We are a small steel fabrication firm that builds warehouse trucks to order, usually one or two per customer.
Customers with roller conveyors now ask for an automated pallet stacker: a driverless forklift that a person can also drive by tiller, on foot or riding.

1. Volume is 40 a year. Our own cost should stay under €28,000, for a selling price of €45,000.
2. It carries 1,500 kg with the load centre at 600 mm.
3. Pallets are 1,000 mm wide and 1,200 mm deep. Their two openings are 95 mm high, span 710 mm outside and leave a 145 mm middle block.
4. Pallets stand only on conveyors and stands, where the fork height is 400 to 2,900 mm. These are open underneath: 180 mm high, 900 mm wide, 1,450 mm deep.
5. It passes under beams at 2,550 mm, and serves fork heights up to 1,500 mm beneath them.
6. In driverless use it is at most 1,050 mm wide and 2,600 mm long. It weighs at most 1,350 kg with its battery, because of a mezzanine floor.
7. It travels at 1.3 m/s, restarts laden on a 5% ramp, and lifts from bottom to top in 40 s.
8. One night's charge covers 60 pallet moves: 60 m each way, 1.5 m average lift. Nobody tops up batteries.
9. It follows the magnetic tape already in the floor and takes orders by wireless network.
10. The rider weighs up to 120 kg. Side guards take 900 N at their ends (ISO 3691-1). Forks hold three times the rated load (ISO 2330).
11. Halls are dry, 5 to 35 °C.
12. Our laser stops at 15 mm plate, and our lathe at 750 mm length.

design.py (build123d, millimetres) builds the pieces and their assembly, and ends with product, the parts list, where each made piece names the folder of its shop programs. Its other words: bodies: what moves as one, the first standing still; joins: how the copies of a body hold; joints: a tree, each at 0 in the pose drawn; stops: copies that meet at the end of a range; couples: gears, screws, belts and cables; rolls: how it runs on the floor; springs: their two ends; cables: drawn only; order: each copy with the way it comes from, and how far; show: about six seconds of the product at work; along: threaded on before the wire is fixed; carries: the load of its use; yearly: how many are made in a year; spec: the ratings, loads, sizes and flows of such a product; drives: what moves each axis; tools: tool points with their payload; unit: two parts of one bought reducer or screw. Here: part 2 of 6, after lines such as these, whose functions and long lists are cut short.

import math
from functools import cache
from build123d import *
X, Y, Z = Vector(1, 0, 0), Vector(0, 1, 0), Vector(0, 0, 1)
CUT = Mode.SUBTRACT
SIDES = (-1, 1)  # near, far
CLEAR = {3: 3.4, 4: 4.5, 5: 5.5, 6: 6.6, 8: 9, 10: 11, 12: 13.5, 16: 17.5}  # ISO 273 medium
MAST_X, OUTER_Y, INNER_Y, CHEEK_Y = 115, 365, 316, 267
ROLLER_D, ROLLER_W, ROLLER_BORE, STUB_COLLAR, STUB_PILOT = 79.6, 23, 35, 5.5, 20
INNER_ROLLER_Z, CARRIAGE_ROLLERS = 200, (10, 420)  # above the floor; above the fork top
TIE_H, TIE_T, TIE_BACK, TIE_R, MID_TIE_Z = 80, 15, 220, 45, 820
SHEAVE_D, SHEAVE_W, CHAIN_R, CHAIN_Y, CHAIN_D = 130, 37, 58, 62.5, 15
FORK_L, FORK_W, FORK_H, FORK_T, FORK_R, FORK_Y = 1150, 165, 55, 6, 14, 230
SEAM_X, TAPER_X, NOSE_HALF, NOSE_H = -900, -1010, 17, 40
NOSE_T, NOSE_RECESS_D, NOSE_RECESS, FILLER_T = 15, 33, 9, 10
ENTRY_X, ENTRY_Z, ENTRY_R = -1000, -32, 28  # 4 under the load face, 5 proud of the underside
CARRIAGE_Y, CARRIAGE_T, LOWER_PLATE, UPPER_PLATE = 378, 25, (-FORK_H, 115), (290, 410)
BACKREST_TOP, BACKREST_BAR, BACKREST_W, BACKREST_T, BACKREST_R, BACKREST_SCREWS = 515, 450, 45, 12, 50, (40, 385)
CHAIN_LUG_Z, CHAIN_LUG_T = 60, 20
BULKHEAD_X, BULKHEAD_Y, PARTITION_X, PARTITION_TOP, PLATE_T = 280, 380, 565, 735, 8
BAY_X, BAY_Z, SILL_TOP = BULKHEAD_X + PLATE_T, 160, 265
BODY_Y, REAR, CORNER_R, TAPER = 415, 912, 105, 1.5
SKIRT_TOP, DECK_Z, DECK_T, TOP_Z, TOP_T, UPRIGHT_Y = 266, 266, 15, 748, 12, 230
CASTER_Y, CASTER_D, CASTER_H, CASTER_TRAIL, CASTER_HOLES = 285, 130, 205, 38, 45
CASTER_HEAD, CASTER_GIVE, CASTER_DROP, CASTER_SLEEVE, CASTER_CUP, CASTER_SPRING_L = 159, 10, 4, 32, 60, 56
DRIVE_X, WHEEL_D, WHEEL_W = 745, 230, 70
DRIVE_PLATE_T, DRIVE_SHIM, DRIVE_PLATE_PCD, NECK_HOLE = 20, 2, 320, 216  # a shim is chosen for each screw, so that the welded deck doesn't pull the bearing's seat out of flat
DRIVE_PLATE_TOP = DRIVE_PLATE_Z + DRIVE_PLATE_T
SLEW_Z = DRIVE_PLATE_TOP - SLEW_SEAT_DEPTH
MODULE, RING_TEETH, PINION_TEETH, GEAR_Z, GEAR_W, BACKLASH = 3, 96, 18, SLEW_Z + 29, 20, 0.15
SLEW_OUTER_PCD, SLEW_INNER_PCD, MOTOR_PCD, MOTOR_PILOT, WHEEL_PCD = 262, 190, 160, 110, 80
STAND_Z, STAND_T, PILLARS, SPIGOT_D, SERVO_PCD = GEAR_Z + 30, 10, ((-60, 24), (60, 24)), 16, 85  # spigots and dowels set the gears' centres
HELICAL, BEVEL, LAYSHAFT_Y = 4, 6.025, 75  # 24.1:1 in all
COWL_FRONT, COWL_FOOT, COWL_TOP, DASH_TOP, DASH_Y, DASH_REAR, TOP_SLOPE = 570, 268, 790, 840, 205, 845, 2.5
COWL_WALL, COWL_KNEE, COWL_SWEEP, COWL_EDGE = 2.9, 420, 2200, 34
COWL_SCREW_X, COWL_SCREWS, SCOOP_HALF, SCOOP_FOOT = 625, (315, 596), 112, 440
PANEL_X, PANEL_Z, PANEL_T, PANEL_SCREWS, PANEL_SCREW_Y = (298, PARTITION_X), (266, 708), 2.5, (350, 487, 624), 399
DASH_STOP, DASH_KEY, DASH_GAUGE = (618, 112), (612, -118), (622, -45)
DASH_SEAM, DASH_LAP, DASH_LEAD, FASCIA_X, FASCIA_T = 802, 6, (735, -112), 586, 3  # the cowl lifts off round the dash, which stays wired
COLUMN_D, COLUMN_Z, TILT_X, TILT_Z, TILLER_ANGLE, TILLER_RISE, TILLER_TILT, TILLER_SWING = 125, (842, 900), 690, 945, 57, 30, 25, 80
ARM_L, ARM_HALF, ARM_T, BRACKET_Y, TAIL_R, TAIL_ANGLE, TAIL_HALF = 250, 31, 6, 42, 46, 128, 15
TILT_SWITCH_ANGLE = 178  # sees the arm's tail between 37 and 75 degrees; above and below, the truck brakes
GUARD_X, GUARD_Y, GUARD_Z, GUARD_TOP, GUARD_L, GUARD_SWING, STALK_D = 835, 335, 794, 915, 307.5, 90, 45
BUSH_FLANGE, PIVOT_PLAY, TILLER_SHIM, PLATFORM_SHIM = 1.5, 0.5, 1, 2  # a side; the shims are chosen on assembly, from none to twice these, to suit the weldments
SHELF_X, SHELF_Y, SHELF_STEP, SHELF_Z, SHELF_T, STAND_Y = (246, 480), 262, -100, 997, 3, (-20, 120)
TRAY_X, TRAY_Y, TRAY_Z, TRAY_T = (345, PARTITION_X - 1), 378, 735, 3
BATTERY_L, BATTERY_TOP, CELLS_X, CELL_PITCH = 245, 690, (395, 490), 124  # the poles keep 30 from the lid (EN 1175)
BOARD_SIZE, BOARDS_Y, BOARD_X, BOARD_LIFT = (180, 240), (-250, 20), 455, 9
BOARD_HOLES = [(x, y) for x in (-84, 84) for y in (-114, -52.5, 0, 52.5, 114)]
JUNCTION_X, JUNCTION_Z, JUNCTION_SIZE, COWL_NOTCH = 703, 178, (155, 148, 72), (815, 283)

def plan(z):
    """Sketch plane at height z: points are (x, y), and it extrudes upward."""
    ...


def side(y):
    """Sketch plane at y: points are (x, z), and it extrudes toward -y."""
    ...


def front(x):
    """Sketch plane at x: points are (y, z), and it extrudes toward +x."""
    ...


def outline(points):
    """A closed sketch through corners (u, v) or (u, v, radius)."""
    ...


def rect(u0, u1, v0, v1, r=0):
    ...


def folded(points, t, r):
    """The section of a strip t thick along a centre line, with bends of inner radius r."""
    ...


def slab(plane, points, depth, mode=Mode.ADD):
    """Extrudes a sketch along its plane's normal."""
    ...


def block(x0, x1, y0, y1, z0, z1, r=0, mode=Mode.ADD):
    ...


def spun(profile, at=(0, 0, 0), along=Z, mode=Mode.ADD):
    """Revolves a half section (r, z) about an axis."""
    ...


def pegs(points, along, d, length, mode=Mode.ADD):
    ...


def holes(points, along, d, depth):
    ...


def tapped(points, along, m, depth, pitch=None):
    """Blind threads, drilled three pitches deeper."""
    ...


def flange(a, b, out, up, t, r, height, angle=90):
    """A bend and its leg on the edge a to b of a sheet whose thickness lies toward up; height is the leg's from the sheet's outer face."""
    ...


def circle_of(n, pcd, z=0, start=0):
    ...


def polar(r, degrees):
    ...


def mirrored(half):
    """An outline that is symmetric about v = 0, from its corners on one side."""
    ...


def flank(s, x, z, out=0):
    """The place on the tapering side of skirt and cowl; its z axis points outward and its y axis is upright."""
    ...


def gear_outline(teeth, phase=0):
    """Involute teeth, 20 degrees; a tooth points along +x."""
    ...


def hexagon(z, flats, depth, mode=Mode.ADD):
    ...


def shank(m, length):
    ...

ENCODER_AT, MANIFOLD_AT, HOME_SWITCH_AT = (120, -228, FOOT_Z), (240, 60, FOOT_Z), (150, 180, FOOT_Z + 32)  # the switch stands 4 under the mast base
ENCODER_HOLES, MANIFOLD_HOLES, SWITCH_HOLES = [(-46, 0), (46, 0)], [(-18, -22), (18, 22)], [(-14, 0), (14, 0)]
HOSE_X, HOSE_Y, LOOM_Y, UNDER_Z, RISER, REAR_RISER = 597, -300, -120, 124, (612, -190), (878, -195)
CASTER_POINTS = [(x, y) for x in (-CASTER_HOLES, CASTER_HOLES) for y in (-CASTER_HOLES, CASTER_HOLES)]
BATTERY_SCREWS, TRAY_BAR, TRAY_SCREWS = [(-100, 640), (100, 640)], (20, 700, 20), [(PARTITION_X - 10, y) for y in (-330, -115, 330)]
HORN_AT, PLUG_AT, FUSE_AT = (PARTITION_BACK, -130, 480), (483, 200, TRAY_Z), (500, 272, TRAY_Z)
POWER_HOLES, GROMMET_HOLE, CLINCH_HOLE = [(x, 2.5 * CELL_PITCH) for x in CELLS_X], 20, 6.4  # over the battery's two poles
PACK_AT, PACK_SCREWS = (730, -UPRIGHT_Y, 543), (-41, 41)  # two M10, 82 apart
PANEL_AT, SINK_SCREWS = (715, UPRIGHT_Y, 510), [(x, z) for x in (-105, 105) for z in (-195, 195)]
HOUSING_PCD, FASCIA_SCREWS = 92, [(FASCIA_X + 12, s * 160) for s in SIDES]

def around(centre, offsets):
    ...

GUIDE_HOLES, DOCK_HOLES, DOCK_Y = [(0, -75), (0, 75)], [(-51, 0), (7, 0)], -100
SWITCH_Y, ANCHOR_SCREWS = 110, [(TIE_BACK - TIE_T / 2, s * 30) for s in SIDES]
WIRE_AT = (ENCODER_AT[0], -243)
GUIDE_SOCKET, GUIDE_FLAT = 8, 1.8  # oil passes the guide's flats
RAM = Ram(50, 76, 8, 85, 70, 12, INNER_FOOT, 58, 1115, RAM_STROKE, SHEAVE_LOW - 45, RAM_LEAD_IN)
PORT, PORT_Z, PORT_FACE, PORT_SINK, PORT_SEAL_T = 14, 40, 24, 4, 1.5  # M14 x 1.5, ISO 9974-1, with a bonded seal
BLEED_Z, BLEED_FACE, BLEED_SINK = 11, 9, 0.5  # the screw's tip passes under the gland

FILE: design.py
def make_cylinder_foot(c):
    core, face = (PORT - 1.5) / 2, c.tube / 2 - PORT_SINK
    with BuildPart() as p:
        spun(c.foot)
        tapped([(0, 0, 0)], Z, c.screw, c.screw + 9)
        holes([(0, 0, c.foot_h + 10)], -Z, 8, c.foot_h + 14 - PORT_Z)
        holes([(face, 0, PORT_Z)], X, PORT_FACE, PORT_SINK)
        spun([(0, 0), (PORT / 2, 0), (PORT / 2, 14), (core, 14), (core, face + 4), (0, face + 4 + 0.6 * core)], (face, 0, PORT_Z), -X, CUT)
    return p.part


def make_collar(c):
    with BuildPart() as p:
        spun(c.collar)
        holes([(c.head / 2 - BLEED_SINK, 0, BLEED_Z)], X, BLEED_FACE, BLEED_SINK)
        holes([(c.head / 2, 0, BLEED_Z)], -X, 4, 12)
    return p.part


def make_barrel(c):
    with BuildPart() as p:
        spun(rect(c.tube / 2 - c.wall, c.tube / 2, 0, c.collar_z - c.barrel_z))
    return p.part


def make_gland(c):
    with BuildPart() as p:
        spun(c.gland)
        holes(circle_of(2, c.spanner, 15), -Z, 4, 6)  # pin spanner
    return p.part


def make_guide(c):
    with BuildPart() as p:
        spun(c.guide)
        for s in SIDES:
            block(s * (c.guide_d / 2 - GUIDE_FLAT), s * c.guide_d, -c.rod, c.rod, 0, c.guide_h, mode=CUT)
    return p.part


def make_plunger(c, top_thread):
    with BuildPart() as p:
        spun(c.plunger)
        tapped([(0, 0, 0)], Z, c.screw, 2 * c.screw + 3)
        tapped([(0, 0, c.rod_l)], -Z, top_thread, 28)
    return p.part


ANCHOR_SHIM, ANCHOR_BORE = 1.6, RAM.tube + 0.4
ANCHOR_PLATE_Z = MID_TIE_Z + TIE_H + ANCHOR_SHIM


def make_anchor_plate(bore=ANCHOR_BORE):
    """Welded to the ram's barrel, which takes the chains' pull; the two screws only steady it."""
    with BuildPart() as p:
        slab(plan(0), mirrored([(TIE_BACK + 12, 85, 15), (MAST_X + 35, 85, 15), (MAST_X + 20, 50), (MAST_X - 50, 50, 48)]), CHAIN_LUG_T)
        holes([(MAST_X, 0, 0)], Z, bore, CHAIN_LUG_T)
        holes([(MAST_X + CHAIN_R, s * CHAIN_Y, 0) for s in SIDES], Z, CLEAR[16], CHAIN_LUG_T)
        holes([(x, y, 0) for x, y in ANCHOR_SCREWS], Z, CLEAR[8], CHAIN_LUG_T)
    return p.part


ANCHOR_SHANK, ANCHOR_HEAD, ANCHOR_PIN_Z, ANCHOR_STAND, NUT_H = 85, 40, 31, 30, 14.8


def make_anchor():
    """Its two slots take the inner plates of a BL534 leaf chain."""
    with BuildPart() as p:
        spun([(0, 0), *shank(16, ANCHOR_SHANK)])
        block(-11, 11, -12, 12, 0, ANCHOR_HEAD, 2)
        for s in SIDES:
            block(-11, 11, s * 1.2, s * 6.4, 18, ANCHOR_HEAD, mode=CUT)
        holes([(0, -12, ANCHOR_PIN_Z)], Y, 6, 24)
    return p.part


def make_anchor_pin():
    with BuildPart() as p:
        spun([(0, -2), (5, -2), (5, 0), (3, 0), (3, 27.5), (2.5, 28), (0, 28)])
        pegs([(0, -6, 25.2)], Y, 1.6, 12)
    return p.part


SHEAVE_WEB, SHEAVE_SEAT_R, SEAT_R = 3, 30.992, 25.992  # seats M7 for bearings 6305 and 6205
CROSSHEAD_Y, SHEAVE_BEARINGS = CHAIN_Y - SHEAVE_W / 2 - SHEAVE_WEB, (-SHEAVE_W / 2, SHEAVE_WEB / 2)
SHEAVE_PIN_D, SHEAVE_PIN_L = 25.01, 2 * CHAIN_Y + SHEAVE_W - 1.5  # k5
SHEAVE = mirrored([(25, SHEAVE_WEB / 2), (SHEAVE_SEAT_R, SHEAVE_WEB / 2), (SHEAVE_SEAT_R, SHEAVE_W / 2 - 0.6), (31.6, SHEAVE_W / 2), (SHEAVE_D / 2 - 1, SHEAVE_W / 2),
                   (SHEAVE_D / 2, SHEAVE_W / 2 - 1), (SHEAVE_D / 2, 12), (CHAIN_R - CHAIN_D / 2, 12)])
SPACER = ((12.6, 0), (17, 0), (17, SHEAVE_WEB), (12.6, SHEAVE_WEB))


def make_crosshead():
    with BuildPart() as p:
        block(-25, 25, -CROSSHEAD_Y, CROSSHEAD_Y, -45, 25)
        holes([(0, -CROSSHEAD_Y, 0)], Y, 25, 2 * CROSSHEAD_Y)
        tapped([(0, 0, -45)], Z, 16, 19)
    return p.part


def make_burst_valve():
    with BuildPart() as p:
        pegs([(0, 0, -12)], Z, PORT, 12)
        hexagon(0, 19, 14)
        pegs([(0, 0, 14)], Z, 16, 12)
        holes([(0, 0, -12)], Z, 6, 38)
    return p.part


def make_manifold():
    with BuildPart() as p:
        block(-28, 28, -32, 32, 0, 54, 4)
        holes(around((0, 0, 0), MANIFOLD_HOLES), Z, CLEAR[6], 54)
        holes([(0, -32, 40)], Y, 8, 64)
        holes([(0, 0, 40)], X, 8, 28)
        holes([(0, 0, 40)], Z, 8, 14)
    return p.part


# Carriage

BACKREST_X = BACKREST_W / 2 - 8
BACKREST_LINE = [(s * (CARRIAGE_Y + BACKREST_T / 2), z) for s, z in ((-1, 10), (-1, BACKREST_TOP - BACKREST_T / 2), (1, BACKREST_TOP - BACKREST_T / 2), (1, 10))]
BACKREST_RAIL, BACKREST_POST = (BACKREST_W, 2 * CARRIAGE_Y, 8), (BACKREST_W, 8, BACKREST_TOP - BACKREST_T - BACKREST_BAR - 3)
FORK_RIB, RIB_Y, FORK_SOLE = (15 - SEAM_X, 20, 35), 45, (590, FORK_W - 2 * FORK_T - 0.4, 10)  # ribs and sole close the root to a box, for three times the rated load (ISO 2330)
FORK_FLAT, FORK_WINDOWS, PLUG_WELDS = FORK_W / 2 - FORK_R - FORK_T, (-720, -640), (-860, -780, -560)
BACKREST_PAD, WIRE_EYE = (52, 60, 8), ((3.1, 0), (6, 0), (6, 12), (3.1, 12))
ENTRY_HOLES, PHOTOCELL_Z = [(-64, 0), (64, 0)], -NOSE_H / 2
TIE_HOLES = (-80, 40, 290)


def make_carriage_plate(span, screw):
    with BuildPart() as p:
        block(0, CARRIAGE_T, -CARRIAGE_Y, CARRIAGE_Y, *span)
        for s in SIDES:
            tapped([(BACKREST_X - 2, s * CARRIAGE_Y, screw)], Y * -s, 12, 24)
        if span == LOWER_PLATE:
            holes([(0, s * FORK_Y, PHOTOCELL_Z) for s in SIDES], X, 16, CARRIAGE_T)
            arch = FORK_Y - FORK_W / 2 - 15
            slab(front(0), rect(-arch, arch, -2 * FORK_H, 0, 20), CARRIAGE_T, CUT)
        else:
            holes([(0, y, span[1] - 30) for y in TIE_HOLES], X, 6, CARRIAGE_T)
    return p.part


def make_cheek():
    low, high = CARRIAGE_ROLLERS
    with BuildPart() as p:
        slab(side(7.5), [(CARRIAGE_T, -FORK_H), (160, -FORK_H, 10), (160, high + 45, 30), (70, high + 45, 20), (CARRIAGE_T, UPPER_PLATE[1])], 15)
        holes([(MAST_X, 7.5, z) for z in CARRIAGE_ROLLERS], -Y, STUB_PILOT, 15)
        holes([(WIRE_AT[0], 7.5, 120)], -Y, 6, 15)
    return p.part


def make_chain_lug():
    """65 MPa at the rated pull; it outlasts the chain's breaking load."""
    with BuildPart() as p:
        slab(plan(0), mirrored([(CARRIAGE_T, 30), (80, 30, 22)]), CHAIN_LUG_T)
        holes([(MAST_X - CHAIN_R, 0, 0)], Z, CLEAR[16], CHAIN_LUG_T)
    return p.part


def make_fork():
    with BuildPart() as p:
        block(SEAM_X, 0, -FORK_FLAT, FORK_FLAT, -FORK_T, 0)
        for s in SIDES:
            flange((0, s * FORK_FLAT, 0), (SEAM_X, s * FORK_FLAT, 0), Y * s, -Z, FORK_T, FORK_R, FORK_H)
            for x in PLUG_WELDS:
                block(x - 15, x + 15, s * RIB_Y - 4, s * RIB_Y + 4, -FORK_T, 0, 3.5, CUT)
        for x in FORK_WINDOWS:
            block(x - 26, x + 26, -28, 28, -FORK_T, 0, 4, CUT)
    return p.part


def make_fork_tip():
    """Butt-welded to the fork over the ribs' ends; its sides rise toward the nose."""
    nose = NOSE_T - FORK_L
    with BuildPart() as p:
        slab(plan(-FORK_T), mirrored([(SEAM_X, FORK_FLAT), (TAPER_X, FORK_FLAT), (nose, NOSE_HALF)]), FORK_T)
        for s in SIDES:
            root, tip = Vector(TAPER_X, s * FORK_FLAT), Vector(nose, s * NOSE_HALF)
            way, length = (tip - root).normalized(), (tip - root).length - 7
            flange(root + way * 3, root + way * length, way.cross(Z) * s, -Z, FORK_T, FORK_R, FORK_H)
            wedge = Plane(root, x_dir=way, z_dir=way.cross(Z)) * outline([(3, -FORK_H), (length, -FORK_H), (length, -NOSE_H)])
            extrude(wedge, FORK_R + FORK_T + 1, dir=way.cross(Z) * s, mode=CUT)
            flange((SEAM_X, s * FORK_FLAT, 0), (TAPER_X + 3, s * FORK_FLAT, 0), Y * s, -Z, FORK_T, FORK_R, FORK_H)
        block(ENTRY_X - 48, ENTRY_X + 48, -25, 25, -FORK_T, 0, 18, CUT)
        holes(around((ENTRY_X, 0, 0), ENTRY_HOLES), -Z, 6, FORK_T)
    return p.part


def make_fork_nose(recess=NOSE_RECESS):
    with BuildPart() as p:
        slab(front(-FORK_L), [(-36, -NOSE_H, 4), (36, -NOSE_H, 4), (36, 0, 18), (-36, 0, 18)], NOSE_T)
        holes([(-FORK_L, 0, PHOTOCELL_Z)], X, 18, NOSE_T)
        if recess:
            holes([(-FORK_L, 0, PHOTOCELL_Z)], X, NOSE_RECESS_D, recess)
    return p.part


def make_tip_filler():
    """Closes the notch between the tip's straight and tapered sides; about its middle plane."""
    root, r = FORK_FLAT + 12, FORK_R + FORK_T
    with BuildPart() as p:
        flange((-FILLER_T / 2, FORK_FLAT, 0), (FILLER_T / 2, FORK_FLAT, 0), Y, -Z, FORK_T, FORK_R, FORK_H)
        block(-FILLER_T, FILLER_T, 0, root, -r, 0, mode=CUT)
    return p.part


def make_entry_bracket():
    """Its top face is at z = 0."""
    with BuildPart() as p:
        block(-74, 74, -29, 29, -4, 0, 14)
        block(-46, 46, -24, 24, -4, 0, 16, CUT)
        for s in SIDES:
            slab(side(s * 26.5 + 2.5), [(-30, -4), (30, -4), (12, ENTRY_Z - 6, 8), (-12, ENTRY_Z - 6, 8)], 5)
        pegs([(0, -24, ENTRY_Z + FORK_T)], Y, 12, 48)
        holes(around((0, 0, 0), ENTRY_HOLES), -Z, CLEAR[6], 4)
    return p.part


ENTRY_WHEEL = ((6.05, -20), (ENTRY_R - 2, -20), (ENTRY_R, -18), (ENTRY_R, 18), (ENTRY_R - 2, 20), (6.05, 20))


def make_backrest():
    with BuildPart() as p:
        slab(front(BACKREST_X - BACKREST_W / 2), folded(BACKREST_LINE, BACKREST_T, BACKREST_R), BACKREST_W)
        for s in SIDES:
            holes([(BACKREST_X - 2, s * CARRIAGE_Y, z) for z in BACKREST_SCREWS], Y * s, CLEAR[12], BACKREST_T)
    return p.part


def make_backrest_pad():
    l, w, t = BACKREST_PAD
    with BuildPart() as p:
        block(-l / 2, l / 2, -w / 2, w / 2, 0, t, 8)
        holes([(0, 0, 0)], Z, CLEAR[12], t)
    return p.part


def make_barrel_sensor():
    """M18 x 1; its collar bears on z = 0."""
    with BuildPart() as p:
        spun([(0, 22), (8, 22), (9, 21), (9, -26), (4, -28), (4, -34), (0, -34)])
        hexagon(0, 24, 4)
    return p.part


def make_photocell():
    with BuildPart() as p:
        spun([(0, 5), (7, 5), (9, 3.5), (9, -14), (4, -16), (0, -16)])
        hexagon(0, 24, 2)
    return p.part


SENSOR_POST, SENSOR_POST_Y, LOAD_EYE_Z, LOAD_EYE_SCREWS, LOAD_EYE_T = (15, 30, 225), -313, 204, [(0, -15), (0, 15)], 18
SENSOR_POST_X = BACKREST_X + BACKREST_W / 2 - SENSOR_POST[0]  # its front face; the lens stays behind the backrest's


def make_sensor_post():
    with BuildPart() as p:
        block(0, SENSOR_POST[0], -SENSOR_POST[1] / 2, SENSOR_POST[1] / 2, 0, SENSOR_POST[2])
        holes([(0, u, LOAD_EYE_Z + v) for u, v in LOAD_EYE_SCREWS], X, 4, SENSOR_POST[0])
    return p.part


def make_load_photocell():
    """Looks along z, over the backrest at the load."""
    with BuildPart() as p:
        block(-18, 18, -21, 21, 2, LOAD_EYE_T, 8)
        spun([(0, LOAD_EYE_T), (10, LOAD_EYE_T), (10, LOAD_EYE_T + 5, 2), (0, LOAD_EYE_T + 5)])
        holes(around((0, 0, 0), LOAD_EYE_SCREWS), Z, CLEAR[4], LOAD_EYE_T)
    return p.part


def make_photocell_bracket():
    with BuildPart() as p:
        slab(plan(0), mirrored([(-18, 21, 3), (22, 21, 3), (22, 10, 2), (76, 10, 9)]), 2)
        block(30, 69, -3, 3, 0, 2, 2.9, CUT)
        holes(around((0, 0, 0), LOAD_EYE_SCREWS), Z, CLEAR[4], 2)
    return p.part


# Drive unit, about the steering axis

AXLE_Z = WHEEL_D / 2
MOTOR_Z = GEAR_Z + GEAR_W
CORE_LOW, CORE_HIGH, MOTOR_TOP, BRAKE_TOP = MOTOR_Z + 50, MOTOR_Z + 150, MOTOR_Z + 200, MOTOR_Z + 250
RING_BLANK = ((54, -4), (69.2, -4), (69.97, -3.2), (69.97, 0), (MODULE * (RING_TEETH + 2) / 2, 0), (MODULE * (RING_TEETH + 2) / 2, GEAR_W),
              (MOTOR_PILOT / 2 + 0.8, GEAR_W), (MOTOR_PILOT / 2, GEAR_W - 0.8), (MOTOR_PILOT / 2, GEAR_W - 6), (54, GEAR_W - 6))
PINION_BLANK = ((9.5, 0), (MODULE * (PINION_TEETH + 2) / 2, 0), (MODULE * (PINION_TEETH + 2) / 2, GEAR_W + 2), (10.1, GEAR_W + 2), (9.5, GEAR_W + 1.4))
PILLAR_H, SPIGOT_R = STAND_Z - DRIVE_PLATE_TOP, SPIGOT_D / 2 - 0.02
PILLAR = ((0, 1 - DRIVE_PLATE_T), (SPIGOT_R - 0.8, 1 - DRIVE_PLATE_T), (SPIGOT_R, 1.8 - DRIVE_PLATE_T), (SPIGOT_R, 0), (12, 0), (12, PILLAR_H), (SPIGOT_R, PILLAR_H),
          (SPIGOT_R, PILLAR_H + STAND_T - 1.8), (SPIGOT_R - 0.8, PILLAR_H + STAND_T - 1), (0, PILLAR_H + STAND_T - 1))
ENCODER_PCD, HUB_SCREW_Z, ENCODER_SHAFT_R = 62, 24, 9.99
TILLER_FLAT, TILLER_FLAT_L = 8.5, 23  # the flat in the hub's D-bore drives the tiller's encoder and fixes straight ahead
SERVO_TIP = GEAR_Z - 0.5 - STAND_Z - STAND_T
KEY_W, KEY_TO = 6, 12.3  # DIN 6885, 19 mm shaft


def make_ring_gear():
    with BuildPart() as p:
        spun(RING_BLANK)
        extrude(plan(-5) * gear_outline(RING_TEETH), GEAR_W + 5, dir=Z, mode=Mode.INTERSECT)
        holes(circle_of(8, SLEW_INNER_PCD, 0, 22.5), Z, CLEAR[8], GEAR_W)
        holes(circle_of(4, MOTOR_PCD, 0, 45), Z, 8, GEAR_W)
    return p.part


def make_pinion():
    with BuildPart() as p:
        spun(PINION_BLANK)
        extrude(gear_outline(PINION_TEETH), GEAR_W + 2, dir=Z, mode=Mode.INTERSECT)
        block(0, KEY_TO, -KEY_W / 2, KEY_W / 2, 0, GEAR_W + 2, mode=CUT)
    return p.part


def make_pillar():
    with BuildPart() as p:
        spun(PILLAR)
        for (_, z), way in ((PILLAR[0], Z), (PILLAR[-1], -Z)):
            tapped([(0, 0, z)], way, 8, 16)
    return p.part


def make_servo_plate():
    with BuildPart() as p:
        slab(plan(0), [(-48, -48, 15), (48, -48, 15), (78, 10, 10), (78, 48, 10), (-78, 48, 10), (-78, 10, 10)], STAND_T)
        holes([(0, 0, 0)], Z, 62, STAND_T)
        holes(circle_of(4, SERVO_PCD, 0, 45), Z, 6, STAND_T)
        holes(around((0, 0, 0), PILLARS), Z, SPIGOT_D, STAND_T)
    return p.part


def make_slewing_outer():
    with BuildPart() as p:
        spun([(115, SLEW_Z), (145, SLEW_Z), (145, SLEW_Z + 25), (115, SLEW_Z + 25)])
        holes(circle_of(8, SLEW_OUTER_PCD, SLEW_Z, 22.5), Z, CLEAR[8], 25)
        holes(circle_of(8, SLEW_OUTER_PCD, SLEW_Z + 16, 22.5), Z, 15, 9)
        hole, slot = circle_of(2, SLEW_OUTER_PCD, SLEW_Z)  # one dowel places the ring; the other, in a radial slot, only clocks it
        holes([hole], Z, 8.03, 25)
        with BuildSketch(Plane(slot)):
            SlotOverall(10, 8.03)
        extrude(amount=25, mode=CUT)
    return p.part


def make_slewing_inner():
    with BuildPart() as p:
        spun(rect(70, 114.95, GEAR_Z - 25, GEAR_Z))
        holes(circle_of(8, SLEW_INNER_PCD, GEAR_Z - 25, 22.5), Z, CLEAR[8], 25)
    return p.part


NECK_Z = GEAR_Z - 25


def make_gearbox_case():
    with BuildPart() as p:
        spun([(0, 234), (60, 234), (105, 256), (105, NECK_Z), (69.95, NECK_Z), (69.95, NECK_Z + 4), (0, NECK_Z + 4)])
        pegs([(0, LAYSHAFT_Y, 234)], Z, 136, 28)
        pegs([(0, 40, AXLE_Z)], Y, 172, 72)
        slab(side(112), [(-70, AXLE_Z + 40), (70, AXLE_Z + 40), (48, 236), (-48, 236)], 72)
        pegs([(0, 112, AXLE_Z)], Y, 90, 12)
        holes([(0, LAYSHAFT_Y, 239)], Z, 124, 19)
        holes([(0, 0, 239)], Z, 36, NECK_Z + 4 - 239)
        holes([(0, 60, AXLE_Z)], Y, 158, 46)
        holes([(0, LAYSHAFT_Y, 180)], Z, 30.1, 60)
        holes([(0, 40, AXLE_Z)], Y, 45.1, 78)
        holes(circle_of(8, SLEW_INNER_PCD, NECK_Z, 22.5), -Z, 8, 20)
    return p.part


STEERING_STOPS = [polar(125, 90 + s * 130) for s in SIDES]  # the layshaft's housing meets them 2 degrees past the range


def make_steering_stop():
    with BuildPart() as p:
        pegs([(0, 0, 0)], Z, 25, 28)
    return p.part


def make_gearbox_input():
    with BuildPart() as p:
        spun([(0, 240), (14.9, 240), (14.9, 257), (17.95, 259), (17.95, NECK_Z + 4), (9.5, NECK_Z + 4), (9.5, 262), (0, 262)])
        block(0, KEY_TO, -KEY_W / 2, KEY_W / 2, 264, NECK_Z + 4, mode=CUT)
    return p.part


def make_gearbox_layshaft():
    with BuildPart() as p:
        spun([(0, 168), (9, 168), (12.5, 188), (15, 190), (15, 240), (59.9, 240), (59.9, 257), (0, 257)])
    return p.part


def make_gearbox_output():
    """Wheel flange, shaft and crown wheel, along z."""
    with BuildPart() as p:
        spun([(0, 10), (24.95, 10), (24.95, 20), (52, 20), (52, 37), (22.5, 37), (22.5, 90), (50, 90), (53, 84.5), (73, 88), (76, 104), (22.5, 104), (22.5, 117), (0, 117)])
        holes(circle_of(5, WHEEL_PCD, 20), Z, 10, 17)
    return p.part


def make_drive_wheel():
    r, w = WHEEL_D / 2, WHEEL_W / 2
    with BuildPart() as p:
        spun([(25, 8), (78, 8, 6), (84, -w), (r, -w, 6), (r, w, 6), (84, w), (80, 20, 3), (25, 20)])
        holes(circle_of(5, WHEEL_PCD, 8), Z, CLEAR[10], 12)
    return p.part


def make_motor_stator():
    with BuildPart() as p:
        spun([(15.05, MOTOR_Z - 4), (MOTOR_PILOT / 2 - 0.03, MOTOR_Z - 4), (MOTOR_PILOT / 2 - 0.03, MOTOR_Z), (88, MOTOR_Z), (88, MOTOR_Z + 12), (70, MOTOR_Z + 12), (70, MOTOR_TOP), (10.05, MOTOR_TOP),
              (10.05, MOTOR_TOP - 18), (60, MOTOR_TOP - 18), (60, CORE_HIGH), (40.4, CORE_HIGH), (40.4, CORE_LOW), (60, CORE_LOW), (60, MOTOR_Z + 18), (15.05, MOTOR_Z + 18)])
        block(66, 96, -35, 35, MOTOR_TOP - 75, MOTOR_TOP - 15, 6)
        holes(circle_of(4, MOTOR_PCD, MOTOR_Z, 45), Z, CLEAR[8], 12)
        holes(circle_of(3, 112, MOTOR_TOP, 60), -Z, 6, 14)
    return p.part


def make_motor_rotor():
    with BuildPart() as p:
        spun([(0, 264), (9.5, 264), (9.5, NECK_Z + 4), (15, NECK_Z + 4), (15, CORE_LOW), (40, CORE_LOW), (40, CORE_HIGH), (10, CORE_HIGH), (10, BRAKE_TOP),
              (ENCODER_SHAFT_R, BRAKE_TOP), (ENCODER_SHAFT_R, BRAKE_TOP + 29), (0, BRAKE_TOP + 29)])
        for reach, z0, z1 in ((KEY_TO - 0.3, 266, NECK_Z), (KEY_TO + 0.2, MOTOR_TOP + 1, MOTOR_TOP + 13)):  # keys for gearbox and brake
            block(0, reach, 0.01 - KEY_W / 2, KEY_W / 2 - 0.01, z0, z1)
    return p.part


PLUG_L, BRAKE_PLUG, ENCODER_PLUG, SERVO_PLUGS = 14, (0, 64, 30), (0, -25, 10), [(s * 34, 0, 50) for s in SIDES]


def round_plugs(points):
    """Keyed M12 plugs, mated, that point away from the z axis."""
    for point in map(Vector, points):
        way = Vector(point.X, point.Y).normalized()
        spun([(0, -2), (6, -2), (6, 3), (7.5, 3), (7.5, 10), (5, 10), (5, PLUG_L), (0, PLUG_L)], point, way)


def make_brake_disc():
    with BuildPart() as p:
        spun(rect(10, 46, 0.2, 13.8))
        block(0, KEY_TO + 0.5, -KEY_W / 2, KEY_W / 2, 0, 14, mode=CUT)
    return p.part


def make_brake_body():
    with BuildPart() as p:
        spun([(48, 0), (64, 0), (64, 50), (12, 50), (12, 14), (48, 14)])
        round_plugs([BRAKE_PLUG])
        holes(circle_of(3, 112, 0, 60), Z, CLEAR[6], 50)
        holes(circle_of(2, ENCODER_PCD, 50), -Z, 4, 12)
    return p.part


def make_shaft_encoder():
    """A hollow-shaft encoder's case, with two ears."""
    with BuildPart() as p:
        slab(plan(0), rect(-37, 37, -7, 7, 5), 3)
        pegs([(0, 0, 0)], Z, 50, 19)
        round_plugs([ENCODER_PLUG])
        holes([(0, 0, 0)], Z, 36.1, 19)
        holes(circle_of(2, ENCODER_PCD), Z, CLEAR[4], 3)
    return p.part


def make_encoder_hub(flat=None):
    with BuildPart() as p:
        spun(rect(10, 18, 7, 29))
        if flat:
            block(flat + 0.05, 12, -6, 6, 7, 29)
        holes([(18, 0, HUB_SCREW_Z)], -X, 4, 10)
    return p.part


def make_servo_case(height):
    """The steering gearmotor's case, or with a small height the steering encoder's; the flange is at z = 0."""
    with BuildPart() as p:
        block(-40, 40, -40, 40, 0, 8, 6)
        spun([(12.55, -6), (30.9, -6), (30.9, 0), (34, 0), (34, min(height, 95)), (0, min(height, 95)), (0, 30), (12.55, 30)])
        if height > 95:
            pegs([(0, 0, 95)], Z, 64, height - 95)
            block(-18, 18, 28, 46, height - 50, height - 15, 3)
        else:
            round_plugs(SERVO_PLUGS)
        holes([(0, 0, 0)], Z, 25.1, 8)
        holes(circle_of(4, SERVO_PCD, 0, 45), Z, CLEAR[6], 8)
    return p.part


def make_servo_shaft():
    low = SERVO_TIP - 0.5
    with BuildPart() as p:
        spun([(0, low + 0.5), (9.49, low + 0.5), (9.49, low + GEAR_W + 2), (12.5, low + GEAR_W + 2), (12.5, 29.9), (0, 29.9)])
        block(0, KEY_TO - 0.3, 0.01 - KEY_W / 2, KEY_W / 2 - 0.01, low + 2, low + GEAR_W)
        holes([(0, 0, low)], Z, 6, 18)
    return p.part


CASTER_SEAT, CASTER_SPRING_TOP, CASTER_CAP = CASTER_H - 6, CASTER_HEAD + CASTER_SPRING_L, CASTER_H + CASTER_SLEEVE + CASTER_DROP
CASTER_STEM = ((0, CASTER_HEAD - 20), (16, CASTER_HEAD - 20), (16, CASTER_HEAD - 16.1), (10, CASTER_HEAD - 16.1), (10, CASTER_HEAD - 8), (35, CASTER_HEAD - 8), (35, CASTER_HEAD), (12.45, CASTER_HEAD),
               (12.45, CASTER_CAP), (16, CASTER_CAP), (16, CASTER_CAP + 4), (0, CASTER_CAP + 4))


def make_caster_plate():
    """Its cup seats the spring, and the two ends of its sleeve stop the stem."""
    low, top, cup = CASTER_HEAD + CASTER_GIVE, CASTER_H + CASTER_SLEEVE, CASTER_CUP / 2
    with BuildPart() as p:
        block(-55, 55, -55, 55, CASTER_SEAT, CASTER_H, 8)
        holes([(0, 0, CASTER_SEAT)], Z, CASTER_CUP - 6, 6)
        spun([(12.5, low), (18, low), (18, CASTER_SPRING_TOP), (cup - 3, CASTER_SPRING_TOP), (cup - 3, CASTER_H), (cup, CASTER_H), (cup, CASTER_SPRING_TOP + 5), (18, CASTER_SPRING_TOP + 5), (18, top), (12.5, top)])
        holes(around((0, 0, CASTER_H), CASTER_POINTS), -Z, CLEAR[8], 6)
    return p.part


def make_caster_spring():
    """Wire 6.3, 35 N/mm, 79 long when free; its ends are ground."""
    length = CASTER_SPRING_L
    with BuildPart() as p:
        with BuildLine() as coil:
            Helix(length / 6, length, 22.5)
        with BuildSketch(Plane(coil.line @ 0, z_dir=coil.line % 0)) as wire:
            Circle(3.15)
        sweep(wire.sketch, coil.line, is_frenet=True)
        block(-30, 30, -30, 30, 0, length, mode=Mode.INTERSECT)
    return p.part


def make_caster_fork():
    top, axle = CASTER_HEAD - 8.05, CASTER_D / 2
    with BuildPart() as p:
        block(-36, 42, -34, 34, top - 8, top, 3)
        for y in (-29, 34):
            slab(side(y), [(-30, top - 8), (CASTER_TRAIL - 16, axle - 16, 12), (CASTER_TRAIL + 20, axle - 16, 12), (38, top - 8)], 5)
        pegs([(CASTER_TRAIL, -36, axle)], Y, 16, 72)
        holes([(0, 0, top)], -Z, 20.1, 8)
    return p.part


CASTER_WHEEL = ((8.05, -27.5), (22, -27.5), (26, -16), (46, -16), (50, -27.5), (CASTER_D / 2, -27.5, 5), (CASTER_D / 2, 27.5, 5), (50, 27.5), (46, 16), (26, 16), (22, 27.5), (8.05, 27.5))


# Power pack, about the middle of its mounting face; 446 x 240 x 135

PUMP_PORT, PUMP_THREAD, ELBOW_DROP = (-65, HOSE_Y - PACK_AT[1], 0), 18, 65  # M18 x 1.5, ISO 9974-1


def make_pump_block():
    with BuildPart() as p:
        block(-65, 65, -135, 0, -19, 19)
        pegs([(0, -68, -110)], Z, 76, 91)
        spun([(0, -110), (7, -110), (7, -215), (30, -220), (30, -232), (0, -236)], (0, -68, 0))
        holes([PUMP_PORT], X, PUMP_THREAD, 15)
        holes([(u, 0, 0) for u in PACK_SCREWS], -Y, 10, 20)
    return p.part


def make_oil_tank():
    with BuildPart() as p:
        block(-120, 120, -136, -2, -257, -40, 20)
        fillet(p.edges().group_by(Axis.Z)[0] + p.edges().group_by(Axis.Z)[-1], 10)
        pegs([(0, -68, -40)], Z, 118, 21)
        pegs([(92, -100, -40)], Z, 36, 18)  # filler, beside the lowering valve
        block(-116, 116, -132, -6, -251, -46, 18, CUT)
        holes([(0, -68, -46)], Z, 108, 27)
    return p.part


def make_pump_motor():
    with BuildPart() as p:
        spun([(0, 19), (57, 19), (57, 189, 10), (0, 189)], (0, -68, 0))
        pegs([(76, -68, 70)], Z, 46, 70)
        block(50, 70, -85, -51, 85, 125)
        pegs([(80, -68 + v, 140) for v in (-12, 12)], Z, 8, 14)
    return p.part


def make_lowering_valve():
    with BuildPart() as p:
        pegs([(65, -35, 0)], X, 22, 52)
        block(72, 110, -55, -15, -18, 18, 3)
    return p.part


def make_flow_regulator():
    with BuildPart() as p:
        hexagon(0, 22, 10)
        pegs([(0, 0, 10)], Z, 16, 12)
    return p.part


def make_hose_elbow():
    """Stud, swivel nut, swept tube and ferrule; it stands out of the port along z and turns toward x."""
    reach = PACK_AT[0] + PUMP_PORT[0] - HOSE_X
    with BuildPart() as p:
        with BuildLine() as way:
            FilletPolyline((0, 0, -12), (0, 0, reach), (ELBOW_DROP, 0, reach), radius=20)
        sweep(plan(-12) * Face(Wire.make_circle(5.5)), way.line)
        pegs([(0, 0, -12)], Z, PUMP_THREAD, 26)
        hexagon(0, 24, 10)
        hexagon(14, 22, 16)
        pegs([(ELBOW_DROP, 0, reach)], -X, 19, 35)
        sweep(plan(-12) * Face(Wire.make_circle(3.5)), way.line, mode=CUT)
    return p.part


# Electrics under the cowl

EAR_T, SINK_T, FUSES = 5, 8, (62, 34, 32)
SINK_PARTS = {"traction": ((10, -95), (160, 150, 62)), "steering": ((20, 60), (130, 100, 48)), "contactor": ((-30, 155), (62, 50, 75)), "fuse": ((66, 134), FUSES), "control": ((66, 174), FUSES)}
SOCKET_PITCH, SOCKETS = 15, {"traction": 8, "steering": 4, "contactor": 2}


def ears(size):
    return [(s * (size[0] / 2 + 7), 0) for s in SIDES]


def ear_holes(place, size):
    return [(place * Location((u, v, 0))).position for u, v in ears(size)]


def socket_at(size, k, count):
    return Vector(SOCKET_PITCH * ((count - 1) / 2 - k), 0.3 * size[1], size[2])

def make_heat_sink_plate():
    """Seen from the far side: z points to +y, x to the fork end."""
    with BuildPart() as p:
        block(-115, 115, -207, 207, 0, SINK_T, 8)
        holes(around((0, 0, 0), SINK_SCREWS), Z, CLEAR[6], SINK_T)
        for centre, size in SINK_PARTS.values():
            holes(around((centre[0] - 20, centre[1], 0), ears(size)), Z, 5, SINK_T)
    return p.part


def make_unit(size, studs=0, fins=0, sockets=0):
    """A bought case that two M5 screws hold by its ears; each signal socket has its keyed, latching plug in it."""
    l, w, h = size
    with BuildPart() as p:
        block(-l / 2, l / 2, -w / 2, w / 2, 0, h, 5)
        block(-l / 2 - 14, l / 2 + 14, -min(w / 2, 14), min(w / 2, 14), 0, EAR_T, 3)
        holes(around((0, 0, 0), ears(size)), Z, CLEAR[5], EAR_T)
        if studs:
            pegs([(l * ((k + 0.5) / studs - 0.5), 0, h) for k in range(studs)], Z, 8, 12)
        for x, y, _ in (socket_at(size, k, sockets) for k in range(sockets)):
            block(x - 6.5, x + 6.5, y - 8, y + 8, h, h + 6)
            block(x - 5, x + 5, y - 6.5, y + 6.5, h + 6, h + PLUG_L)
            block(x - 2, x + 2, y + 6.5, y + 9.5, h + 3, h + PLUG_L - 2)
        for k in range(fins):
            block(l / 2 - 12 - 7 * k, l / 2 - 9 - 7 * k, -w / 2, 2 - w / 2, 8, h * 0.55, mode=CUT)
    return p.part


HORN, PLUG, BLUE_BOX, COMPUTER = (62, 62, 28), (70, 92, 33), (186, 150, 52), (300, 186, 34)
BLUE_BOX_AT, COMPUTER_AT = (363, -176, SHELF_Z), (383, 85, SHELF_Z)
TRAY_UNITS = [(Location(PLUG_AT, (0, 0, 90)), PLUG), (Location(FUSE_AT), FUSES)]
SHELF_UNITS = [(Location(BLUE_BOX_AT), BLUE_BOX), (Location(COMPUTER_AT, (0, 0, 90)), COMPUTER)]
ANTENNA_AT, ANTENNA = (83, 64, BLUE_BOX[2]), ((0, 0), (5, 0), (5, 22), (4, 24), (3.5, 100, 2), (0, 100))


def make_fuse_cover():
    """Shuts in both studs and the cables' lugs; only insulated cable leaves it"""
    l, w, h = FUSES
    with BuildPart() as p:
        block(-l / 2 - 2, l / 2 + 2, -w / 2 - 2, w / 2 + 2, h - 12, h + 20, 7)
        block(-l / 2, l / 2, -w / 2, w / 2, h - 12, h, 5, CUT)
        block(1 - l / 2, l / 2 - 1, 1 - w / 2, w / 2 - 1, h, h + 18, 4, CUT)
        holes([(s * l / 4, 0, h) for s in SIDES], Z, 11.5, 20)
    return p.part


def make_battery_plug():
    """The battery's half, which is pulled out by its handle and takes the charger's lead."""
    w, l, h = PLUG
    with BuildPart() as p:
        block(-l, 0, -w / 2, w / 2, 0, h, 5)
        slab(front(-60), [(-w / 2, h), (w / 2, h), (w / 2, h + 38, 12), (-w / 2, h + 38, 12)], 16)
        slab(front(-60), rect(8 - w / 2, w / 2 - 8, h + 2, h + 28, 5), 16, CUT)
    return p.part


def make_switch():
    """The flat case of an inductive switch or a sensor distributor."""
    with BuildPart() as p:
        block(-20, 20, -8, 30, 0, 6, 2)
        block(-20, 20, 7, 30, 0, 14, 2)
        holes(around((0, 0, 0), SWITCH_HOLES), Z, CLEAR[5], 6)
    return p.part


def make_draw_wire():
    with BuildPart() as p:
        block(-36, 36, -36, 36, 0, 40, 8)
        block(-54, 54, -10, 10, 0, 5, 3)
        pegs([(0, WIRE_AT[1] - ENCODER_AT[1], 40)], Z, 10, 7)
        holes(around((0, 0, 0), ENCODER_HOLES), Z, CLEAR[6], 5)
    return p.part


def make_guide_sensor():
    with BuildPart() as p:
        block(-22, 22, -66, 66, -45, 0, 3)
        block(-12, 12, -84, 84, -4, 0, 3)
        holes(around((0, 0, 0), GUIDE_HOLES), -Z, CLEAR[5], 4)
    return p.part


DOCK_ROLLER_AT, DOCK_ROLLER = (28, 0, 35), ((3.05, -10), (12, -10), (12, -1.5), (10, -1.5), (10, 1.5), (12, 1.5), (12, 10), (3.05, 10))


def make_dock_switch():
    """On the tip tie's front, under the legs' tops. Its roller leads the sensor guards by 13 and can give 20; its case stays 6 behind them"""
    u, _, w = DOCK_ROLLER_AT
    with BuildPart() as p:
        block(-58, 14, -15, 15, 0, 4, 3)
        block(-44, 0, -15, 15, 4, 28, 3)
        for y in (-11, 14):
            slab(side(y), [(-10, 14), (u + 7, w - 5, 5), (u + 4, w + 8, 5), (-10, 26)], 3)
        pegs([(u, -11, w)], Y, 6, 22)
        holes(around((0, 0, 0), DOCK_HOLES), Z, CLEAR[5], 4)
    return p.part


def make_battery():
    """Sealed gel cells, never watered, charged in place; insulating caps cover the poles."""
    middle = BAY_X + BATTERY_L / 2
    with BuildPart() as p:
        block(BAY_X, BAY_X + BATTERY_L, -382, 382, BAY_Z + PLATE_T, BATTERY_TOP)
        pegs([(x, CELL_PITCH * (k - 2.5), BATTERY_TOP) for x in CELLS_X for k in range(6)], Z, 30, 12)
        for y in (-356, 364):  # lifting eyes
            slab(side(y), [(middle - 30, BATTERY_TOP), (middle + 30, BATTERY_TOP), (middle + 20, BATTERY_TOP + 38, 15), (middle - 20, BATTERY_TOP + 38, 15)], 8)
            holes([(middle, y, BATTERY_TOP + 16)], -Y, 24, 8)
        holes([(BAY_X, y, z) for y, z in BATTERY_SCREWS], X, 10, 20)
    return p.part


def make_board_tray():
    """The battery's lid."""
    t = TRAY_T
    x0, x1, y = TRAY_X[0] + 2 * t, TRAY_X[1], TRAY_Y - 2 * t
    with BuildPart() as p:
        block(x0, x1, -y, y, TRAY_Z - t, TRAY_Z)
        for s in SIDES:
            flange((x0 + 2, s * y, TRAY_Z), (x1, s * y, TRAY_Z), Y * s, -Z, t, t, TRAY_Z - BATTERY_TOP)
        flange((x0, 2 - y, TRAY_Z), (x0, y - 2, TRAY_Z), -X, -Z, t, t, TRAY_Z - BATTERY_TOP)
        for k in range(6):  # the cells' gas leaves by these slots
            v = CELL_PITCH * (k - 2.5)
            slab(front(TRAY_X[0]), rect(v - 48, v + 48, BATTERY_TOP + 9, TRAY_Z - 14, 5), t, CUT)
        holes(around((0, 0, TRAY_Z), TRAY_SCREWS), -Z, CLEAR[6], t)
        holes(around((0, 0, TRAY_Z), POWER_HOLES), -Z, GROMMET_HOLE, t)
        holes([q for place, size in TRAY_UNITS for q in ear_holes(place, size)], -Z, CLINCH_HOLE, t)
        holes([q for v in BOARDS_Y for q in around((BOARD_X, v, TRAY_Z), BOARD_HOLES)], -Z, 4.2, t)
    return p.part


def make_board():
    with BuildPart() as p:
        block(-BOARD_SIZE[0] / 2, BOARD_SIZE[0] / 2, -BOARD_SIZE[1] / 2, BOARD_SIZE[1] / 2, 0, 1.6)
        holes(around((0, 0, 0), BOARD_HOLES), Z, 3.2, 1.6)
    return p.part


# Covers

SHOULDER = Plane((COWL_FRONT, 0, COWL_TOP), x_dir=Y, z_dir=(math.sin(math.radians(TOP_SLOPE)), 0, math.cos(math.radians(TOP_SLOPE))))
DASH = Plane((COWL_FRONT, 0, DASH_TOP), x_dir=Y, z_dir=SHOULDER.z_dir)


def on_dash(point, out=0):
    return DASH.from_local_coords((point[1], COWL_FRONT - point[0], out))


def trimmed(planes, inset):
    for plane in planes:
        split(bisect_by=plane.offset(-inset), keep=Keep.BOTTOM)


def rim_of(part, plane, x0):
    """The edges of the face that lies on that plane, except the open front one."""
    return [e for e in part.edges() if all(abs(plane.to_local_coords(e.position_at(f)).Z) < 0.01 for f in (0, 0.5, 1)) and e.center().X > x0 + 1]


def dash_body(inset, x0, z0, grown=0, closed=False):
    """The dash as a solid; grown, it is the cowl's collar round it."""
    lean = math.tan(math.radians(25))
    with BuildPart() as p:
        block(x0, 900, -300, 300, z0, DASH_TOP + 10)
        trimmed([Plane((COWL_FRONT, s * DASH_Y, COWL_TOP), z_dir=(0.12, s, lean)) for s in SIDES] + [Plane((DASH_REAR, 0, COWL_TOP - 12), z_dir=(1, 0, lean))], inset - grown)
        fillet([e for e in p.edges() if e.center().X > 780 and abs(e.center().Y) > 100 and abs(e.tangent_at(0.5).Z) > 0.5], 110 - inset + grown)
        if closed:
            trimmed([Plane((COWL_FRONT, 0, DASH_SEAM - DASH_LAP), z_dir=(-1, 0, 0.07))], inset)
            fillet([e for e in p.edges() if e.center().X < 600 and abs(e.tangent_at(0.5).Z) > 0.5], 20 - inset)
        trimmed([DASH], inset)
        fillet(rim_of(p.part, DASH.offset(-inset), x0), 16 - inset)
    return p.part


def cowl_body(inset, x0=COWL_FRONT, z0=COWL_FOOT):
    """The cowl as a solid; with its wall as inset, the room inside."""
    sweep, high = COWL_SWEEP - inset, COWL_TOP + 10
    with BuildPart() as shell:
        with BuildSketch(side(BODY_Y + 10)):
            with BuildLine():
                top = (REAR - COWL_SWEEP + math.sqrt(sweep ** 2 - (high - COWL_KNEE) ** 2), high)
                Polyline(top, (x0, high), (x0, z0), (REAR - inset, z0), (REAR - inset, COWL_KNEE))
                TangentArc((REAR - inset, COWL_KNEE), top, tangent=(0, 1))
            make_face()
        extrude(amount=2 * BODY_Y + 20)
        trimmed([flank(s, COWL_FRONT, 0) for s in SIDES], inset)
        fillet([e for e in shell.edges() if abs(e.center().Y) > 390 and e.center().X > 860], CORNER_R - inset)
        trimmed([SHOULDER], inset)
        fillet(rim_of(shell.part, SHOULDER.offset(-inset), x0), COWL_EDGE - inset)
    collar = dash_body(inset, x0, COWL_TOP - 35, COWL_WALL + 1)
    scoop, flare = Plane((903, 0, SCOOP_FOOT), x_dir=Y, z_dir=(1, 0, 0.07)).offset(-inset), 40
    grown = lambda e: outline([(-SCOOP_HALF - e, -e, 104 + e), (SCOOP_HALF + e, -e, 104 + e), (SCOOP_HALF + e, 420), (-SCOOP_HALF - e, 420)])
    rim = inset * math.tan(math.radians(flare / 2))
    with BuildPart() as p:
        add(shell.part)
        loft([scoop * grown(rim), scoop.offset(30) * grown(rim + 30 / math.tan(math.radians(flare)))], ruled=True, mode=CUT)
        add(collar)
        fillet([e for e in rim_of(p.part, SHOULDER.offset(-inset), x0) if abs(e.center().Y) < DASH_Y + 25 and e.center().X < DASH_REAR + 7], 10 + inset)
    return p.part


def make_cowl():
    """With its four screws and the two guards' screws out, it is lifted off the leads in its notch and drawn back."""
    with BuildPart() as p:
        add(cowl_body(0))
        add(cowl_body(COWL_WALL, COWL_FRONT - 1, COWL_FOOT - 1), mode=CUT)
        split(bisect_by=plan(DASH_SEAM), keep=Keep.BOTTOM)
        holes([(GUARD_X, s * GUARD_Y, COWL_TOP) for s in SIDES], -Z, 50, 30)
        holes([flank(-1, *COWL_NOTCH).origin], -flank(-1, 0, 0).z_dir, 38, 12)
        for s in SIDES:
            holes([flank(s, COWL_SCREW_X, z).origin for z in COWL_SCREWS], -flank(s, 0, 0).z_dir, 10, 5)
    return p.part


DISCONNECT, DISCONNECT_SCREWS, DISCONNECT_STUDS = (80, 52, 48), (-30, 30), (-22, 22)
DASH_UNDER = COWL_WALL + FASCIA_T
GASKET_T, GASKET_SET = 1.2, 1  # under the bezels; they take up the formed wall's scatter


def dash_holes(screw_hole):
    for d, points in ((22.5, (DASH_STOP, DASH_KEY)), (50, [DASH_GAUGE]), (screw_hole, [(DASH_STOP[0], DASH_STOP[1] + v) for v in DISCONNECT_SCREWS])):
        holes([on_dash(q) for q in points], -DASH.z_dir, d, DASH_UNDER + 1)


def make_dash_cover():
    """Key switch and gauge clamp it to the fascia."""
    foot = DASH_SEAM - DASH_LAP
    with BuildPart() as p:
        add(dash_body(0, COWL_FRONT - 10, foot, closed=True))
        add(dash_body(COWL_WALL, COWL_FRONT - 10, foot - 1, closed=True), mode=CUT)
        holes([(DRIVE_X, 0, DASH_TOP)], -Z, 50, 20)
        holes([on_dash(DASH_LEAD)], -DASH.z_dir, GROMMET_HOLE, 5)
        dash_holes(CLEAR[10])
    return p.part


SLEEVE_T = 1.2
COWL_SLEEVE = ((3.2, -COWL_WALL), (4.7, -COWL_WALL), (4.7, 0), (7.5, 0), (7.5, SLEEVE_T), (3.2, SLEEVE_T))


def make_fascia():
    t, half, shelf, end = FASCIA_T, 170, 152, 660
    under = [on_dash((x, 0), -COWL_WALL - t / 2) for x in (FASCIA_X, end)]
    knee = under[0] + (under[1] - under[0]) * ((FASCIA_X - under[0].X) / (under[1].X - under[0].X))
    with BuildPart() as p:
        slab(side(half), folded([(FASCIA_X + 21, TOP_FACE + t / 2), (FASCIA_X, TOP_FACE + t / 2), (FASCIA_X, knee.Z), (under[1].X, under[1].Z)], t, t), 2 * half)
        for s in SIDES:
            block(FASCIA_X - t, end + t, s * shelf, s * half, knee.Z - 10, DASH_TOP, mode=CUT)
        holes(around((0, 0, TOP_FACE), FASCIA_SCREWS), Z, CLEAR[5], t)
        dash_holes(CLEAR[5])
    return p.part


def make_disconnect():
    """Its contact block hangs under the fascia; the dash's face is at z = 0."""
    l, w, h = DISCONNECT
    with BuildPart() as p:
        block(-l / 2, l / 2, -w / 2, w / 2, -DASH_UNDER - h, -DASH_UNDER, 6)
        pegs([(0, 0, -DASH_UNDER)], Z, 22, DASH_UNDER + 6)
        pegs([(u, 0, -DASH_UNDER - h) for u in DISCONNECT_STUDS], -Z, 8, 16)
        block(-1.5, 1.5, -6, 6, -DASH_UNDER - h - 16, -DASH_UNDER - h)  # barrier between the lugs
        holes([(u, 0, -DASH_UNDER) for u in DISCONNECT_SCREWS], -Z, 5, 13)
    return p.part


def make_side_panel():
    """The far one, about its middle height."""
    t, edge, half = PANEL_T, 2 * PANEL_T, (PANEL_Z[1] - PANEL_Z[0]) / 2 - 2 * PANEL_T
    x0, x1 = PANEL_X[0] + edge, PANEL_X[1] - edge
    with BuildPart() as p:
        block(x0, x1, BODY_Y - t, BODY_Y, -half, half)
        for x, out in ((x0, -X), (x1, X)):
            flange((x, BODY_Y, 1.5 - half), (x, BODY_Y, half - 1.5), out, -Y, t, t, 28)
        for s in SIDES:
            flange((x0 + 1.5, BODY_Y, s * half), (x1 - 1.5, BODY_Y, s * half), Z * s, -Y, t, t, 28)
        holes([(PANEL_X[1], PANEL_SCREW_Y, z - sum(PANEL_Z) / 2) for z in PANEL_SCREWS], -X, CLINCH_HOLE, t)
    return p.part


def make_panel_device(d, collar, height, depth):
    """A round switch, lock or gauge with a threaded neck; the panel's face is at z = 0."""
    with BuildPart() as p:
        spun([(0, height), (collar / 2 - 1, height), (collar / 2, height - 1), (collar / 2, 0), (d / 2, 0), (d / 2, -14), (d / 2 - 1.5, -14), (d / 2 - 1.5, -depth), (0, -depth)])
    return p.part


MUSHROOM = ((0, 0), (9, 0), (9, 6), (20, 8), (20, 16, 6), (0, 19))


def make_key():
    with BuildPart() as p:
        slab(side(2), [(-5, 0), (5, 0), (12, 10, 3), (12, 22, 5), (-12, 22, 5), (-12, 10, 3)], 4)
    return p.part


# Tiller

ARM = Plane((TILT_X, 0, TILT_Z), x_dir=(polar(1, TILLER_ANGLE)[0], 0, polar(1, TILLER_ANGLE)[1]), z_dir=-Y)
TAIL_GAP = math.degrees(math.asin((TAIL_HALF + 5) / TAIL_R))
TAIL_PINS = [(TILT_X + u, TILT_Z + v) for u, v in (polar(TAIL_R, TAIL_ANGLE), polar(TAIL_R, TAIL_ANGLE + TILLER_TILT + TILLER_RISE + 2 * TAIL_GAP))]
TILT_SWITCH_AT = Vector(TILT_X + polar(TAIL_R, TILT_SWITCH_ANGLE)[0], BRACKET_Y, TILT_Z + polar(TAIL_R, TILT_SWITCH_ANGLE)[1])
HEAD_SCREWS, COLUMN_SCREWS = (214, 238), [polar(17, 60 + 120 * k) for k in range(3)]
BRACKET_SCREWS = [(644, z) for z in (942, 962)]  # blanked threads for accessories, as in the guards' ends
BEARING_Z, HOUSING_TOP, SWING_PIN_Z, SWING_STOP_R = (704, 759), 775, 790, 42
SWING_STOPS = [polar(SWING_STOP_R, 180 + s * (TILLER_SWING + math.degrees(math.asin(12 / SWING_STOP_R)))) for s in SIDES]
TOP_FACE, LOW, HIGH, COLUMN_DOWEL, COLUMN_DOWEL_D = TOP_Z + TOP_T, BEARING_Z[0], BEARING_Z[1] + 15, (15, 0), 8
HOUSING = ((26.6, LOW), (34, LOW), (35, LOW + 1), (35, TOP_FACE), (55, TOP_FACE), (55, HOUSING_TOP), (30.3, HOUSING_TOP), (30.3, HIGH), (26.6, HIGH),
           (SEAT_R, HIGH - 0.6), (SEAT_R, HIGH - 15), (23, HIGH - 15), (23, LOW + 15), (SEAT_R, LOW + 15), (SEAT_R, LOW + 0.6))
TILLER_SHAFT = ((0, LOW - 29), (9.5, LOW - 29), (ENCODER_SHAFT_R, LOW - 28.2), (ENCODER_SHAFT_R, LOW - 5), (11.8, LOW - 5), (12.505, LOW - 4), (12.505, LOW - 1.3), (11.95, LOW - 1.3), (11.95, LOW),
                (12.505, LOW), (12.505, HIGH), (16, HIGH), (16, HIGH + 3.5), (30, HIGH + 3.5), (30, 800), (22.97, 800), (22.97, 851), (22, 852), (0, 852))
COLUMN = ((23.6, COLUMN_Z[0]), (COLUMN_D / 2 - 2, COLUMN_Z[0]), (COLUMN_D / 2, COLUMN_Z[0] + 2), (COLUMN_D / 2, COLUMN_Z[1] - 3), (COLUMN_D / 2 - 3, COLUMN_Z[1]), (26, COLUMN_Z[1]), (26, 864), (8, 864), (8, 852),
          (23, 852), (23, COLUMN_Z[0] + 0.6))
BOSS = ((12.6, -ARM_HALF), (17.2, -ARM_HALF), (17.9, 0.7 - ARM_HALF), (17.9, ARM_HALF - 0.7), (17.2, ARM_HALF), (12.6, ARM_HALF), (12, ARM_HALF - 0.6), (12, 0.6 - ARM_HALF))
BUSH_END = 20 + BUSH_FLANGE
BUSH = ((10.5, 0), (11.5, 0), (12.03, 1.2), (12.03, 20), (16, 20), (16, BUSH_END - 0.5), (15.5, BUSH_END), (10.5, BUSH_END), (10.05, BUSH_END - 0.5), (10.05, 0.5))
